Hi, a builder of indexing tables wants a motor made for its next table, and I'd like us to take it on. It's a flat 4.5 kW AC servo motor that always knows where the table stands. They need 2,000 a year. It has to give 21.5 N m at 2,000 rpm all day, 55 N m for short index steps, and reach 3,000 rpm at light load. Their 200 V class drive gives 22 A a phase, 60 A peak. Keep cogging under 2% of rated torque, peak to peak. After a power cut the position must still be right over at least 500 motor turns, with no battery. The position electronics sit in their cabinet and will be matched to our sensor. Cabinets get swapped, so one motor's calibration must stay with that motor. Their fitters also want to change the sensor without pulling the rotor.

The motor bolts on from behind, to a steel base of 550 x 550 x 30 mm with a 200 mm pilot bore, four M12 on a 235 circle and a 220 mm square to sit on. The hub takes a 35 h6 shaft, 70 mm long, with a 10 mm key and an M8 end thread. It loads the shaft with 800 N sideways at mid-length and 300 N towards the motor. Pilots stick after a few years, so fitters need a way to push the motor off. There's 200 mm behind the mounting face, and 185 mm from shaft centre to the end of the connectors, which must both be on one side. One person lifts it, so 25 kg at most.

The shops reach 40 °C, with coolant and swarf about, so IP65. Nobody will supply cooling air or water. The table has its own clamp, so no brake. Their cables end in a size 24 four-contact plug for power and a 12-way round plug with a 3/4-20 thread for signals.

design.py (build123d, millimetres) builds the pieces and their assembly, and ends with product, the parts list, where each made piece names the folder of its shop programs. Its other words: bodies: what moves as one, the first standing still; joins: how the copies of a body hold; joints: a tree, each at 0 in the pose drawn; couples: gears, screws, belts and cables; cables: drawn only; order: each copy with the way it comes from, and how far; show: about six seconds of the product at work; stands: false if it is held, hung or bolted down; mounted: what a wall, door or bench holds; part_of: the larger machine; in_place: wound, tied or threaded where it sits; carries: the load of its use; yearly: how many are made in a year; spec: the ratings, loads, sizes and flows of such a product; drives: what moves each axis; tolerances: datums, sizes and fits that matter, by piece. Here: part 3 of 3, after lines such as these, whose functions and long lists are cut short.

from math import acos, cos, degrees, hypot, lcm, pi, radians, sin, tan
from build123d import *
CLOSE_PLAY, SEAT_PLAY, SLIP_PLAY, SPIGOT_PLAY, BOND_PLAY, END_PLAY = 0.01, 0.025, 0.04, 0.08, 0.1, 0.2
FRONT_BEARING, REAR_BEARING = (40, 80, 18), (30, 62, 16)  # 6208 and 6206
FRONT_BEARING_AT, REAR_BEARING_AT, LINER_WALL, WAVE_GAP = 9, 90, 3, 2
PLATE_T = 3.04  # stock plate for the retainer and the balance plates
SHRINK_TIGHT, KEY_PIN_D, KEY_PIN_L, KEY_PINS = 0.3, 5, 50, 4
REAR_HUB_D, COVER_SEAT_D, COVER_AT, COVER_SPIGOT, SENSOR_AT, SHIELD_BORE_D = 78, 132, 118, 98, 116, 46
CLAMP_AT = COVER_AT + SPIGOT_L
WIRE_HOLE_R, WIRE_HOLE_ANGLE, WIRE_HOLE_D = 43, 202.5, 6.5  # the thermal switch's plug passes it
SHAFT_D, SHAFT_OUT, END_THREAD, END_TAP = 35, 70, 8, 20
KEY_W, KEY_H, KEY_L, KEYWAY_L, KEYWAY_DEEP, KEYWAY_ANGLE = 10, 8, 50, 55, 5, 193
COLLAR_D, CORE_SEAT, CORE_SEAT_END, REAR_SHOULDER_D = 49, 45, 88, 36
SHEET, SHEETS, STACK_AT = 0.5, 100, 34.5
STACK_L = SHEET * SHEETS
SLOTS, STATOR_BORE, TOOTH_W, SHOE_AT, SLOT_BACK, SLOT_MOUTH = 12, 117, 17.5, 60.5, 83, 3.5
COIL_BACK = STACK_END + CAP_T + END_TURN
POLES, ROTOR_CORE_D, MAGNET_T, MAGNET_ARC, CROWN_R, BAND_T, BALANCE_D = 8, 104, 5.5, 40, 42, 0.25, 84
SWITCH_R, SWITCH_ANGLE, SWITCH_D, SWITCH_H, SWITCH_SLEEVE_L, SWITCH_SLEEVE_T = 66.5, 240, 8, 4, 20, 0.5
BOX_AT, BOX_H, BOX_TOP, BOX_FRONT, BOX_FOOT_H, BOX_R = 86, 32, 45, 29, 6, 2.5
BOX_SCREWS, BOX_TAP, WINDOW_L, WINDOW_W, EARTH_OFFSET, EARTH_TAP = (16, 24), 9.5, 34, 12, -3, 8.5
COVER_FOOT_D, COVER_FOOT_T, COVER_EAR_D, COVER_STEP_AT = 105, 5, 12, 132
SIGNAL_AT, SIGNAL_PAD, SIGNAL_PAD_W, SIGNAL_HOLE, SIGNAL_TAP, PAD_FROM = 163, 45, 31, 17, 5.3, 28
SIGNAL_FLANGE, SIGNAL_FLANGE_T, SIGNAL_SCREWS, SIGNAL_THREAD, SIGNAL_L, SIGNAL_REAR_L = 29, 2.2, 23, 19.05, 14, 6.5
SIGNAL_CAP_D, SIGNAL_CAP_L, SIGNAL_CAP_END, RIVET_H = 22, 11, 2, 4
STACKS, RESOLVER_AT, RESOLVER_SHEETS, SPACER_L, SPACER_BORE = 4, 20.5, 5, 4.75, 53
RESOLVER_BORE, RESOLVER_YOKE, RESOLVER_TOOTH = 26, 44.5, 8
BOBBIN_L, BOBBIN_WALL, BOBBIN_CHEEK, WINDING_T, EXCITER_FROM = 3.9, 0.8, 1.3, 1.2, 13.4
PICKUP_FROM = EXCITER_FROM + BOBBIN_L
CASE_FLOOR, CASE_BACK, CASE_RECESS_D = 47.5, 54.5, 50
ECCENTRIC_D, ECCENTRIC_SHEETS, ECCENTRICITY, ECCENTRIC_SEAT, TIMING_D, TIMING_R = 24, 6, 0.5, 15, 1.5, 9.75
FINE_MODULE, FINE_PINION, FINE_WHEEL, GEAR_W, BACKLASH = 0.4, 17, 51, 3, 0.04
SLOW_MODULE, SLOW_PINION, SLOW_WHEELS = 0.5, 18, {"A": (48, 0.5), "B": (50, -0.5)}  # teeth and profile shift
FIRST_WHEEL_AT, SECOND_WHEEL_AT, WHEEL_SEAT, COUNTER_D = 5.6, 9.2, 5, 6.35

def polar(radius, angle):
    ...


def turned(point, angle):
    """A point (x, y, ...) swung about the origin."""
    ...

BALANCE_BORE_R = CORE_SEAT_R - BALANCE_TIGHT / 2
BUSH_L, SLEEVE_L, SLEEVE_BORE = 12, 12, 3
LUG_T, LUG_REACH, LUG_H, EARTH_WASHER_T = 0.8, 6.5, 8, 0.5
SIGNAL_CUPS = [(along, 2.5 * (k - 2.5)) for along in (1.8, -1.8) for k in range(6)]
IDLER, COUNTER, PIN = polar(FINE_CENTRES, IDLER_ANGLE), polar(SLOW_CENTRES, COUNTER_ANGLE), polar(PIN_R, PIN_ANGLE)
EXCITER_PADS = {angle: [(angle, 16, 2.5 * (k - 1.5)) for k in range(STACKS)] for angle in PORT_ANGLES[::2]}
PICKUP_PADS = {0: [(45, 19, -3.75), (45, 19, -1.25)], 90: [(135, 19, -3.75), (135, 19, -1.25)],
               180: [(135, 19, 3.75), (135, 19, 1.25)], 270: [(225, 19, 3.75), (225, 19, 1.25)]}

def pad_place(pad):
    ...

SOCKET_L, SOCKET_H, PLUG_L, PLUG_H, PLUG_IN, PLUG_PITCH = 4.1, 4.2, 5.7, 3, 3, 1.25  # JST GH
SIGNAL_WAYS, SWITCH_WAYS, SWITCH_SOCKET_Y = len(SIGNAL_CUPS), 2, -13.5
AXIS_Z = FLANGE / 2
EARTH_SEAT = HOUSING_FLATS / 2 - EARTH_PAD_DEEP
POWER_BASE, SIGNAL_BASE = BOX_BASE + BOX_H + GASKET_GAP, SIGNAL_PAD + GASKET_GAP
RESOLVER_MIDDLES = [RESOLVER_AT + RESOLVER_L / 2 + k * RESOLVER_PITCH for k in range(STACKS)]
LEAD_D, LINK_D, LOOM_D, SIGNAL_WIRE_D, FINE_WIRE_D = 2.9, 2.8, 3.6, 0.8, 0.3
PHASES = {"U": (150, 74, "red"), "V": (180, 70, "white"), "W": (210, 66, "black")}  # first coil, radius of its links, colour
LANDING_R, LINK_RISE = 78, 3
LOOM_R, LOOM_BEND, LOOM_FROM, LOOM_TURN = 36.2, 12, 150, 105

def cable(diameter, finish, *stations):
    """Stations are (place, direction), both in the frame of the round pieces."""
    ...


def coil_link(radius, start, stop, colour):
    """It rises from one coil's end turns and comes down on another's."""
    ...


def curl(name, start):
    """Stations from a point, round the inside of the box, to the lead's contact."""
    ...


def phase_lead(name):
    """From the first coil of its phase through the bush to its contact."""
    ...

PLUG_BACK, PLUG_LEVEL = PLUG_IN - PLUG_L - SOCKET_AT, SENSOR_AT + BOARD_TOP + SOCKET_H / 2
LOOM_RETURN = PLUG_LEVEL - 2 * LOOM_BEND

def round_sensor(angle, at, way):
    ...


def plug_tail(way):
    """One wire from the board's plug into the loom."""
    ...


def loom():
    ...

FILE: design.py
def cup_tail(along, up):
    """One wire from the loom to a solder cup; those of the far row pass under the near row."""
    cup, bend = SIGNAL_REAR_L - SIGNAL_BASE, 4.2 if along > 0 else 3.2
    return cable(SIGNAL_WIRE_D, "blue plastic", round_sensor(LOOM_FROM, LOOM_RETURN, 1), round_sensor(168 - degrees(up / LOOM_R), LOOM_RETURN, 1),
                 ((cup + bend, up, SIGNAL_AT + along - bend), (0, 0, 1)), ((cup, up, SIGNAL_AT + along), (-1, 0, 0)))


WIRE_HOLE, SLEEVE_BEND, SLEEVE_END = polar(WIRE_HOLE_R, WIRE_HOLE_ANGLE), 3.2 * SLEEVE_BORE, CLAMP_AT + 2
SWITCH_LEVEL = COIL_BACK + SWITCH_SLEEVE_T + SWITCH_H / 2


def by_switch(across, along):
    return turned((SWITCH_R + across, -along, SWITCH_LEVEL), SWITCH_ANGLE), turned((0, -1, 0), SWITCH_ANGLE)


def switch_cable():
    """Both wires in one 4 kV silicone-glass sleeve, from inside the switch's own sleeve to behind the shield."""
    x, y = WIRE_HOLE
    return cable(SLEEVE_BORE, "yellow plastic", by_switch(0, SWITCH_D / 2 + 2), by_switch(0, SWITCH_SLEEVE_L / 2), ((x, y - SLEEVE_BEND, SWITCH_LEVEL), (0, 1, 0)),
                 ((x, y, SWITCH_LEVEL + SLEEVE_BEND), (0, 0, 1)), ((x, y, SLEEVE_END), (0, 0, 1)))


def switch_tail(offset):
    """One wire from the thermal switch into that sleeve."""
    return cable(SIGNAL_WIRE_D, "yellow plastic", by_switch(offset, SWITCH_D / 2), by_switch(offset, SWITCH_D / 2 + 2))


def switch_wire(offset):
    """One wire from that sleeve, along the sensor and into its plug."""
    back, across = (0, 0, 1), SWITCH_SOCKET_Y + offset
    return cable(SIGNAL_WIRE_D, "yellow plastic", ((WIRE_HOLE[0], WIRE_HOLE[1] + offset, SLEEVE_END), back), ((PLUG_BACK - 4.5, across, COVER_STEP_AT + 9), back),
                 ((PLUG_BACK - 4.5, across, PLUG_LEVEL - 4.5), back), ((PLUG_BACK, across, PLUG_LEVEL), (1, 0, 0)))


WINDING_FLANK = (RESOLVER_TOOTH + BOND_PLAY) / 2 + BOBBIN_WALL + WINDING_T


def coil_lead(tooth, along, at, pad):
    """A stranded lead-out from the side of a resolver coil, between the teeth and through a port to its pad. It is cut off after soldering."""
    way = 1 if (pad[0] - tooth) % 360 < 180 else -1
    x, y = pad_place(pad)
    start = turned((along, way * WINDING_FLANK, SENSOR_AT + at), tooth)
    return cable(FINE_WIRE_D, "copper", (start, turned((0, way, 0), tooth)), ((x, y, SENSOR_AT + at + 3), (0, 0, 1)), ((x, y, SENSOR_AT + CASE_BACK), (0, 0, 1)))


def exciter_link(tooth, at):
    along, way = EXCITER_FROM + BOBBIN_L / 2, turned((-1, 1, 0), tooth)
    return cable(FINE_WIRE_D, "copper", (turned((along, WINDING_FLANK, SENSOR_AT + at), tooth), way), (turned((WINDING_FLANK, along, SENSOR_AT + at), tooth), way))


CABLES = [
    *[phase_lead(name) for name in PHASES],
    *[coil_link(radius, first - 90 * k, first - 90 * (k + 1), colour) for first, radius, colour in PHASES.values() for k in range(3)],
    *[coil_link(LANDING_R if k else PHASES["U"][1], angle - 90 * k, angle + 30 - 90 * k, "grey") for angle in (150, 180) for k in range(4)],
    cable(LEAD_D, "green plastic", *curl("earth", (-EARTH_SEAT - LUG_H, 0, BOX_AT + EARTH_OFFSET - LUG_REACH))),
    *[plug_tail(way) for way in range(SIGNAL_WAYS)], loom(), *[cup_tail(*cup) for cup in SIGNAL_CUPS],
    switch_cable(), *[wire(way * PLUG_PITCH / 2) for wire in (switch_tail, switch_wire) for way in (1, -1)],
    *[exciter_link(tooth, at) for at in RESOLVER_MIDDLES for tooth in (0, 90, 180)],
    *[coil_lead(tooth, EXCITER_FROM + BOBBIN_L / 2 + 0.5, at, EXCITER_PADS[port][k]) for k, at in enumerate(RESOLVER_MIDDLES) for tooth, port in ((0, 45), (270, 225))],
    *[coil_lead(tooth, PICKUP_FROM + BOBBIN_L / 2, RESOLVER_MIDDLES[-1] - 3 * k, pad) for tooth, pads in PICKUP_PADS.items() for k, pad in enumerate(pads)],
]


# ---------------------------------------------------------------- product

def copies(name, count, first=1):
    return [f"{name}-{k}" for k in range(first, first + count)]


def made(name, material, finish, **more):
    return {name: {"folder": name.lower().replace(" ", "_"), "material": material, "finish": finish, **more}}


def bought(name, finish, material, grams, **more):
    return {"bought": name, "finish": finish, "material": material, "grams": grams, **more}


def put(names, way, travel):
    return {"put": [names] if isinstance(names, str) else names, "from": way, "travel": travel}


def one_by_one(names, way, travel):
    return [put(name, way, travel) for name in names]


def bearing(kind, number):
    return [f"{kind} bearing inner-{number}", f"{kind} bearing outer-{number}"]


def bonded(sheets):
    return [[a, b, "glue"] for a, b in zip(sheets, sheets[1:])]


def hinge(name, body, centre, at, on="frame"):
    return {"name": name, "type": "hinge", "on": on, "moves": body, "at": [at, centre[0], centre[1] + AXIS_Z], "axis": [1, 0, 0]}


FRONT, REAR, NEAR, ABOVE = [-1, 0, 0], [1, 0, 0], [0, -1, 0], [0, 0, 1]
STATOR_SHEETS = copies("Stator lamination", SHEETS)
RESOLVER_STACKS = [copies("Resolver lamination", RESOLVER_SHEETS, 1 + k * RESOLVER_SHEETS) for k in range(STACKS)]
RESOLVER_PACK = [piece for k, stack in enumerate(RESOLVER_STACKS, 1) for piece in (*stack, f"Stator spacer-{k}")][:-1]
ROTOR_STACKS = [copies("Eccentric rotor", ECCENTRIC_SHEETS, 1 + k * ECCENTRIC_SHEETS) for k in range(STACKS)]
MAGNETS, COILS = copies("Rotor magnet", 2 * POLES), copies("Stator coil", SLOTS)
BOBBINS = [(f"{kind} bobbin-{k + 1}", f"{kind} coil-{k + 1}", [0, *polar(-RESOLVER_BORE / 2, 90 * k)]) for kind, count in (("Pickup", 4), ("Exciter", 4 * STACKS)) for k in range(count)]
BLACK, BAGGED_KEY = "#1b1f28 paint", "parallel key DIN 6885 A 10 x 8 x 50, in a taped rust-inhibiting bag"

product = {
    "name": "Flat-frame absolute AC servo motor for a turntable, 4.5 kW",
    "yearly": 2000,
    "pieces": {
        **made("Front flange", "aluminium A356", BLACK),  # its mounting face and pilot are masked and stay bright
        **made("Housing", "aluminium 6063-T6", BLACK),
        **made("Rear shield", "aluminium A356", BLACK),
        **made("Sensor cover", "aluminium A380", BLACK),
        **made("Power box", "aluminium A380", BLACK),
        **made("Front liner", "steel C45", "steel"),
        **made("Rear liner", "steel C45", "steel"),
        **made("Bearing retainer", "mild steel S235", "zinc steel"),
        **made("Nameplate", "aluminium 1050-H14", "#9fd8ee paint"),
        **made("Shaft", "steel C45", "steel"),
        **made("Stator lamination", "electrical steel M400-50A", "steel"),
        **made("Rotor core", "structural steel S355", "steel"),
        **made("Balance plate", "brass C260", "brass"),
        **made("Tooth insulator", "PPS-GF40", "#e4dcc0 plastic"),
        **made("Slot wedge", "PPS-GF40", "#e4dcc0 plastic"),
        **made("Box gasket", "rubber NBR", "black rubber"),
        **made("Shipping cap", "LDPE", "#e0443e plastic", flexible=True),
        **made("Coupling disc", "phosphor bronze", "bronze", flexible=True),
        **made("Coupling hub", "stainless steel 303", "stainless steel"),
        **made("Sensor flange", "aluminium 6061-T6", "aluminium"),
        **made("Partition", "aluminium 6061-T6", "aluminium"),
        **made("Sensor case", "aluminium 6061-T6", "aluminium"),
        **made("Stator spacer", "aluminium 6061-T6", "aluminium"),
        **made("Resolver lamination", "electrical steel M400-50A", "steel"),
        **made("Sensor shaft", "stainless steel 303", "stainless steel"),
        **made("Idler pinion", "stainless steel 303", "stainless steel"),
        **made("Countershaft", "stainless steel 303", "stainless steel"),
        **made("Gear wheel", "brass C360", "brass"),
        **made("Slow wheel A", "brass C360", "brass"),
        **made("Slow wheel B", "brass C360", "brass"),
        **made("Eccentric rotor", "electrical steel M400-50A", "steel"),
        **made("Exciter bobbin", "PBT-GF30", "black plastic"),
        **made("Pickup bobbin", "PBT-GF30", "black plastic"),
        **made("Rotor bush", "brass C360", "brass"),
        **made("Bearing shim", "brass C360", "brass"),
        **made("Sensor clamp", "free-cutting steel 11SMnPb30", "zinc steel"),
        **made("Wiring board", "FR4", "green plastic"),
        "Stator coil": bought("enamelled copper wire 1.12 mm class H, motor winding of 92 turns, needle wound, 200 V 5.5 A", "copper", "copper", 146),
        "Exciter coil": bought("enamelled copper wire 0.08 mm, winding of 180 turns, 5 V 65 mA", "copper", "copper", 0.3),
        "Pickup coil": bought("enamelled copper wire 0.08 mm, winding of 220 turns, 2 V signal", "copper", "copper", 0.8),
        "Slot liner": bought("creased slot liner, aramid paper 0.25", "#efe8d0 plastic", "aramid paper", 1),
        "Rotor magnet": bought("motor arc magnet, crowned, sintered NdFeB N38SH, R52 x 5.5 x 25", "nickel", "NdFeB", 36),
        "Rotor band": bought("glass banding tape, epoxy impregnated", "#d9cf9f plastic", "glass fibre", 4),
        "Thermal switch": bought("thermal switch 150 C, normally closed, 250 V 2.5 A", "white plastic", "ceramic", 2),
        "Switch sleeve": bought("silicone-glass insulating sleeve 8 x 20, class H, 4 kV", "#d9cf9f plastic", "glass fibre", 0.4),
        "Lead bush": bought("silicone grommet bush 10 x 14 x 12", "black rubber", "silicone", 1),
        "Wire sleeve": bought("silicone grommet sleeve 3 x 6.5 x 12, slit", "black rubber", "silicone", 0.4),
        "Front bearing inner": bought("ball bearing 6208-2RS, 40 x 80 x 18", "steel", "bearing steel 100Cr6", 115),
        "Front bearing outer": bought("ball bearing 6208-2RS, 40 x 80 x 18", "steel", "bearing steel 100Cr6", 255),
        "Rear bearing inner": bought("ball bearing 6206-2RS, 30 x 62 x 16", "steel", "bearing steel 100Cr6", 60),
        "Rear bearing outer": bought("ball bearing 6206-2RS, 30 x 62 x 16", "steel", "bearing steel 100Cr6", 140),

        "Sensor bearing inner": {"bought": "BEARING 685"},
        "Sensor bearing outer": {"bought": "BEARING 685"},
        "Gear bearing inner": {"bought": "BEARING 684"},
        "Gear bearing outer": {"bought": "BEARING 684"},
        "Lip seal": bought("shaft seal DIN 3760 A 40 x 55 x 7", "black rubber", "rubber NBR", 13),
        "Circlip": bought("circlip DIN 471 40 x 1.75", "blackened steel", "spring steel", 6, flexible=True),
        "Wave washer": bought("bearing preload wave washer 53 x 61 x 0.6, four waves, free height 3.5", "blackened steel", "spring steel", 3, flexible=True),
        "Sensor wave washer": bought("bearing preload wave washer 9 x 10.8 x 0.15, three waves, free height 1.2", "stainless steel", "spring steel", 0.03, flexible=True),
        "Front O-ring": {"bought": "ORING 193x1.5"},
        "Rear O-ring": {"bought": "ORING 193x1.5"},
        "Cover O-ring": {"bought": "ORING 95x1.5"},
        "Stator pin": bought("slotted spring pin ISO 8752 5 x 50", "blackened steel", "spring steel", 4.7),
        "Frame dowel": {"bought": "ISO2338 4x10"},
        "Sensor dowel": {"bought": "ISO2338 3x50"},
        "Tie bolt": {"bought": "ISO4762 M8x110", "finish": "blackened steel"},
        "Tie bolt washer": bought("serrated safety washer S8, 8.4 x 13 x 0.8", "blackened steel", "spring steel", 0.5),
        "Retainer screw": {"bought": "ISO7380 M5x12"},
        "Set screw": {"bought": "ISO4026 M3x8"},
        "Case screw": {"bought": "ISO4762 M2.5x20"},
        "Board screw": {"bought": "ISO7045 M2.5x6"},
        "Clamp screw": {"bought": "ISO4762 M4x12"},
        "Cover screw": {"bought": "ISO4762 M4x12", "finish": "blackened steel"},
        "Box screw": {"bought": "ISO4762 M4x12"},
        "Earth washer": bought("serrated safety washer S4, 4.3 x 7 x 0.5", "zinc steel", "spring steel", 0.1),
        "Earth screw": {"bought": "ISO7045 M4x8"},
        "Power screw": {"bought": "ISO7045 M3x12", "finish": "blackened steel"},
        "Power washer": bought("serrated safety washer S3, 3.2 x 5.5 x 0.45", "blackened steel", "spring steel", 0.05),
        "Signal washer": bought("serrated safety washer S3, 3.2 x 5.5 x 0.45", "blackened steel", "spring steel", 0.05),
        "Signal screw": {"bought": "ISO7045 M3x8", "finish": "blackened steel"},
        "Earth lug": bought("right-angle ring terminal M4 for AWG 12", "tin", "copper", 1.5),
        "Power receptacle": bought("power connector MS3102 24-22P, 4 crimp pins, earth pin bonded to the shell, 500 V 46 A", BLACK, "aluminium", 62),
        "Power gasket": bought("receptacle gasket, shell 24", "black rubber", "rubber NBR", 1.5),
        "Signal receptacle": bought("round signal connector, flange 29, thread 3/4-20, 12 pins, 50 V 5 A", BLACK, "aluminium", 14,
                                    threads=[{"male": True, "d": SIGNAL_THREAD, "pitch": 1.27, "from": [0, 0, SIGNAL_L], "to": [0, 0, SIGNAL_FLANGE_T + 1]}]),
        "Signal gasket": bought("receptacle gasket, flange 29", "black rubber", "rubber NBR", 0.7),
        "Signal cap": bought("protective cap 3/4-20 with bead chain", BLACK, "aluminium", 6,
                             threads=[{"male": False, "d": SIGNAL_THREAD, "pitch": 1.27, "from": [0, 0, SIGNAL_CAP_END - SIGNAL_CAP_L], "to": [0, 0, 0]}]),
        "Cap rivet": bought("protective cap 3/4-20 with bead chain", "chrome", "brass", 0.7),
        "Bead chain": bought("protective cap 3/4-20 with bead chain", "chrome", "brass", 2),
        "Board socket": bought("JST GH connector header SM12B-GHS-TB, 50 V 1 A", "#e8e0c8 plastic", "PA6", 0.3),
        "Board plug": bought("JST GH keyed plug GHR-12V-S, 50 V 1 A", "white plastic", "PBT", 0.2),
        "Switch socket": bought("JST GH connector header SM02B-GHS-TB, 50 V 1 A", "#e8e0c8 plastic", "PA6", 0.1),
        "Switch plug": bought("JST GH keyed plug GHR-02V-S, 50 V 1 A", "white plastic", "PBT", 0.1),
        "Calibration memory": bought("single-wire EEPROM 1 kbit, powered from its line, 5 V, 125 C, surface mount", "black plastic", "epoxy", 0.05),
        "Key": bought(BAGGED_KEY, "steel", "steel C45", 30),
        "Key bag": bought(BAGGED_KEY, "#1f5a96 plastic", "LDPE", 2),
        "Tape": bought(BAGGED_KEY, "clear", "PET", 0.1),
    },
    "tolerances": {
        "Rotor core": {"features": [{"at": [CORE_SEAT / 2, 0, STACK_L / 2], "size": "H7"}]},
        "Balance plate": {"features": [{"at": [BALANCE_BORE_R, 0, PLATE_T / 2], "size": "H7"}]},
    },
    "bodies": {
        "frame": ["Front flange-1"],
        # The coupling disc also slides a few hundredths on its dogs
        "rotor": ["Shaft-1", "Rotor core-1", *MAGNETS, *copies("Rotor band", 2), *copies("Balance plate", 2), "Front bearing inner-1", "Rear bearing inner-1", "Circlip-1", "Coupling disc-1",
                  "Coupling hub-1", "Set screw-1", "Sensor shaft-1", *copies("Sensor bearing inner", 4), "Bearing shim-1", "Rotor bush-1", *ROTOR_STACKS[2], *ROTOR_STACKS[3]],
        "idler": ["Idler pinion-1", "Gear wheel-1", *copies("Gear bearing inner", 2)],
        "countershaft": ["Countershaft-1", "Gear wheel-2", *copies("Gear bearing inner", 2, 3)],
        "slow rotor A": ["Slow wheel A-1", *ROTOR_STACKS[0], "Sensor bearing outer-2"],
        "slow rotor B": ["Slow wheel B-1", *ROTOR_STACKS[1], "Sensor bearing outer-3"],
    },
    "joins": [
        *bonded(STATOR_SHEETS), *bonded(RESOLVER_PACK), *[join for stack in ROTOR_STACKS for join in bonded(stack)],
        *[[sheet, "Housing-1", "press"] for sheet in STATOR_SHEETS], *[[pin, "Housing-1", "press"] for pin in copies("Stator pin", KEY_PINS)],
        *[[magnet, "Rotor core-1", "glue"] for magnet in MAGNETS],
        *[[f"Rotor band-{k // POLES + 1}", magnet, "glue"] for k, magnet in enumerate(MAGNETS)],
        *[[coil, f"Tooth insulator-{k + 1 + end}", "glue"] for k, coil in enumerate(COILS) for end in (0, SLOTS)],
        *[[liner, STATOR_SHEETS[SHEETS // 2], "glue"] for liner in copies("Slot liner", SLOTS)],
        *[[f"Slot wedge-{k + 1}", f"Slot liner-{k + 1}", "glue"] for k in range(SLOTS)],
        *[[coil, former, "glue"] for former, coil, _ in BOBBINS],
        *[[f"Exciter bobbin-{4 * k + i + 1}", stack[0], "glue"] for k, stack in enumerate(RESOLVER_STACKS) for i in range(4)],
        *[[former, RESOLVER_STACKS[0][0], "glue"] for former in copies("Pickup bobbin", 4)],
        ["Thermal switch-1", "Switch sleeve-1", "glue"], ["Switch sleeve-1", COILS[SWITCH_ANGLE * SLOTS // 360], "glue"],
        ["Front liner-1", "Front flange-1", "press"], ["Rear liner-1", "Rear shield-1", "press"], ["Lip seal-1", "Front flange-1", "press"],
        ["Lead bush-1", "Housing-1", "press"], ["Wire sleeve-1", "Rear shield-1", "press"],
        ["Front bearing inner-1", "Shaft-1", "press"], ["Rear bearing inner-1", "Shaft-1", "press"], ["Circlip-1", "Shaft-1", "snap"],
        ["Rotor core-1", "Shaft-1", "press"], ["Balance plate-1", "Shaft-1", "press"], ["Balance plate-2", "Shaft-1", "press"],
        ["Frame dowel-1", "Housing-1", "press"], ["Frame dowel-2", "Housing-1", "press"], ["Sensor dowel-1", "Sensor flange-1", "press"],
        ["Gear wheel-1", "Idler pinion-1", "press"], ["Gear wheel-2", "Countershaft-1", "press"], ["Rotor bush-1", "Sensor shaft-1", "press"],
        *[[ring, "Sensor shaft-1", "press"] for ring in copies("Sensor bearing inner", 4)],
        *[[f"Gear bearing inner-{k}", shaft, "press"] for k, shaft in enumerate(("Idler pinion-1", "Idler pinion-1", "Countershaft-1", "Countershaft-1"), 1)],
        # Retaining compound holds the sensor's stators, rotors and outer bearing rings, but for the ring on the wave washer
        *[[piece, "Sensor case-1", "glue"] for piece in RESOLVER_PACK],
        *[[f"Sensor bearing outer-{k}", seat, "glue"] for k, seat in enumerate(("Slow wheel A-1", "Slow wheel B-1", "Sensor case-1"), 2)],
        *[[f"Gear bearing outer-{k}", seat, "glue"] for k, seat in enumerate(("Sensor flange-1", "Partition-1", "Sensor flange-1", "Sensor case-1"), 1)],
        *[[sheet, seat, "glue"] for stack, seat in zip(ROTOR_STACKS, ("Slow wheel A-1", "Slow wheel B-1", "Rotor bush-1", "Rotor bush-1")) for sheet in stack],
        ["Board socket-1", "Wiring board-1", "solder"], ["Switch socket-1", "Wiring board-1", "solder"], ["Calibration memory-1", "Wiring board-1", "solder"],
        ["Board plug-1", "Board socket-1", "press"], ["Switch plug-1", "Switch socket-1", "press"],  # each plug also latches
        ["Shipping cap-1", "Power receptacle-1", "press"], ["Nameplate-1", "Housing-1", "glue"],
        ["Tape-1", "Housing-1", "glue"],
        # Every screw without a serrated washer is set with thread-locking adhesive, which is not listed
    ],
    "joints": [
        hinge("output", "rotor", (0, 0), FRONT_BEARING_AT + FRONT_BEARING[2] / 2),
        hinge("idler", "idler", IDLER, SENSOR_AT + SECOND_WHEEL_AT),
        hinge("countershaft", "countershaft", COUNTER, SENSOR_AT + SECOND_WHEEL_AT),
        hinge("slow rotor A", "slow rotor A", (0, 0), SENSOR_AT + RESOLVER_MIDDLES[0], on="rotor"),
        hinge("slow rotor B", "slow rotor B", (0, 0), SENSOR_AT + RESOLVER_MIDDLES[1], on="rotor"),
    ],
    "couples": [
        {"follows": "idler", "drive": "output", "ratio": -FINE_PINION / FINE_WHEEL, "between": ["Gear wheel-1", "Sensor shaft-1"]},
        {"follows": "countershaft", "drive": "idler", "ratio": -FINE_PINION / FINE_WHEEL, "between": ["Gear wheel-2", "Idler pinion-1"]},
        # The slow wheels ride on the sensor shaft, so their joints count from it
        *[{"follows": f"slow rotor {name}", "drive": "countershaft", "ratio": -SLOW_PINION / teeth - (FINE_WHEEL / FINE_PINION) ** 2, "between": [f"Slow wheel {name}-1", "Countershaft-1"]}
          for name, (teeth, _) in SLOW_WHEELS.items()],
    ],
    "drives": [{"joint": "output", "by": ["Stator coil-1", "Rotor magnet-1"], "rated": 21.5, "peak": 55, "speed": 18000, "brake": False}],
    "cables": CABLES,
    "order": [
        put("Front flange-1", ABOVE, 10),
        put("Front liner-1", REAR, 30),  # then bored to size
        put(bearing("Front", 1), REAR, 30),
        put("Bearing retainer-1", REAR, 20),
        put(copies("Retainer screw", 4), REAR, 20),
        put("Front O-ring-1", REAR, 20),  # all three O-rings are greased
        {"group": "rotor", "steps": [
            put("Shaft-1", ABOVE, 10),
            *one_by_one(["Balance plate-1", "Rotor core-1", "Balance plate-2"], REAR, 85),
            *one_by_one([MAGNETS[:POLES], MAGNETS[POLES:]], REAR, 80),
            *[{"put": [band], "in_place": "wound"} for band in copies("Rotor band", 2)],
            put(bearing("Rear", 1), REAR, 30)]},
        put("@rotor", REAR, 110),
        put("Circlip-1", FRONT, 85),
        put("Lip seal-1", FRONT, 85),
        {"group": "stator frame", "steps": [
            put("Housing-1", ABOVE, 10),
            {"group": "wound stator", "steps": [
                *one_by_one(STATOR_SHEETS, REAR, 20),
                put(copies("Slot liner", SLOTS), REAR, 60),
                put(copies("Tooth insulator", SLOTS), REAR, 20),
                put(copies("Tooth insulator", SLOTS, SLOTS + 1), FRONT, 20),
                {"put": COILS, "in_place": "wound"},
                put(copies("Slot wedge", SLOTS), REAR, 75),
                put("Switch sleeve-1", REAR, 20),
                put("Thermal switch-1", [0, *polar(1, SWITCH_ANGLE + 90)], 20)]},
            put("@wound stator", REAR, 100),  # into the housing at 150 C, on a guide rod in one groove
            put(copies("Stator pin", KEY_PINS), REAR, 80),  # the housing's ends are then turned to size
            put("Lead bush-1", NEAR, 20),
            put("Frame dowel-1", FRONT, 15),
            put("Frame dowel-2", REAR, 15)]},
        put("@stator frame", REAR, 110),
        {"group": "rear end", "steps": [
            put("Rear shield-1", ABOVE, 10),
            put("Rear liner-1", FRONT, 30),  # then bored to size
            put("Wave washer-1", FRONT, 30),
            put("Rear O-ring-1", FRONT, 25),
            put("Cover O-ring-1", REAR, 15)]},
        put("@rear end", REAR, 40),  # the thermal switch's plug is led through it
        put("Wire sleeve-1", REAR, 20),
        put(copies("Tie bolt washer", 4), REAR, 15),
        put(copies("Tie bolt", 4), REAR, 120),  # 10 N m, which the cast lugs bear
        put("Coupling disc-1", REAR, 25),  # greased
        {"group": "sensor", "steps": [
            put("Sensor flange-1", ABOVE, 10),
            {"group": "input", "steps": [put("Sensor shaft-1", ABOVE, 10), put(bearing("Sensor", 1), FRONT, 20)]},
            {"group": "idler", "steps": [put("Idler pinion-1", ABOVE, 10), *one_by_one(["Gear wheel-1", bearing("Gear", 1)], FRONT, 15)]},
            {"group": "countershaft", "steps": [put("Countershaft-1", ABOVE, 10), put("Gear wheel-2", FRONT, 15)]},
            # A post through the flange backs the inner ring while the countershaft is pressed in
            *one_by_one(["Sensor dowel-1", bearing("Gear", 3), "Sensor wave washer-1", "@input", "@idler", "@countershaft", bearing("Gear", 2), "Partition-1"], REAR, 65),
            {"group": "slow rotor A", "steps": [put("Slow wheel A-1", ABOVE, 10), *one_by_one(ROTOR_STACKS[0][::-1], FRONT, 10), put(bearing("Sensor", 2), REAR, 10)]},
            {"group": "slow rotor B", "steps": [put("Slow wheel B-1", ABOVE, 10), *one_by_one(ROTOR_STACKS[1][::-1], FRONT, 10), put(bearing("Sensor", 3), REAR, 10)]},
            {"group": "fast rotors", "steps": [put("Rotor bush-1", ABOVE, 10), *one_by_one(ROTOR_STACKS[2][::-1], FRONT, 10), *one_by_one(ROTOR_STACKS[3], REAR, 10)]},
            *one_by_one(["@slow rotor A", "Bearing shim-1", "@slow rotor B", "@fast rotors", bearing("Sensor", 4), bearing("Gear", 4)], REAR, 40),
            *[{"group": former, "steps": [put(former, ABOVE, 10), {"put": [coil], "in_place": "wound"}]} for former, coil, _ in BOBBINS],
            {"group": "resolver stators", "steps": [
                *one_by_one(RESOLVER_PACK, REAR, 10),
                *[{"put": [f"@{former}"], "path": [to_bore, [40, 0, 0]]} for former, _, to_bore in BOBBINS]]},
            {"group": "case", "steps": [put("Sensor case-1", ABOVE, 10), put("@resolver stators", FRONT, 40)]},
            put("@case", REAR, 40),
            put(copies("Case screw", 3), FRONT, 30),
            {"group": "board", "steps": [put("Wiring board-1", ABOVE, 10), put(["Board socket-1", "Switch socket-1", "Calibration memory-1"], REAR, 10)]},
            put("@board", REAR, 15),
            put(copies("Board screw", 3), REAR, 15),
            put("Coupling hub-1", FRONT, 15),
            put("Set screw-1", [0, *polar(1, KEYWAY_ANGLE)], 40)]},
        put("@sensor", REAR, 30),  # the dogs find the disc from 7 degrees off; it is turned to the winding's zero before it is clamped
        put(copies("Sensor clamp", 3), REAR, 55),
        put(copies("Clamp screw", 3), REAR, 60),
        # The signal receptacle comes with its loom, whose plug passes the cover's hole
        {"group": "cover", "steps": [
            put("Sensor cover-1", ABOVE, 10),
            *one_by_one(["Signal gasket-1", "Signal receptacle-1", ["Signal cap-1", "Cap rivet-1", "Bead chain-1"], copies("Signal washer", 4), copies("Signal screw", 4)], NEAR, 30)]},
        put(["Board plug-1", "Switch plug-1"], NEAR, 15),
        put("@cover", REAR, 70),
        put(copies("Cover screw", 4), REAR, 70),
        *one_by_one(["Earth lug-1", "Earth washer-1", "Earth screw-1", "Box gasket-1", "Power box-1", copies("Box screw", 4), "Power gasket-1", "Power receptacle-1",
                     copies("Power washer", 4), copies("Power screw", 4), "Shipping cap-1"], NEAR, 45),
        put("Nameplate-1", ABOVE, 15),  # after the test run, at which the board's memory is written
        put(["Key bag-1", "Key-1", "Tape-1"], NEAR, 30),
    ],
    "show": [*[{"move": {"output": 120 * k}, "seconds": 0.7} for k in (1, 2, 3)], {"move": {"output": 1440}, "seconds": 2.2}, {"move": {"output": 0}, "seconds": 2}],
    "stands": False,
    "mounted": ["Front flange-1"],
    "part_of": "indexing turntable",
    "carries": [{"on": ["Shaft-1"], "newtons": 800}],
    "spec": {
        "size": [250, 277, 220],
        "grams": 20700,
        "volts": 200, "watts": 4500, "ip": 65,
        "mates": [["Front flange-1", "PCD 235"], ["Shaft-1", "M8"]],
        "loads": [{"on": "Shaft-1", "newtons": 800, "way": [0, 0, -1], "at": [-SHAFT_OUT / 2, 0, AXIS_Z]}, {"on": "Shaft-1", "newtons": 300, "way": REAR, "at": [-SHAFT_OUT, 0, AXIS_Z]},
                  {"joint": "output", "newton_metres": 55}],
    },
}
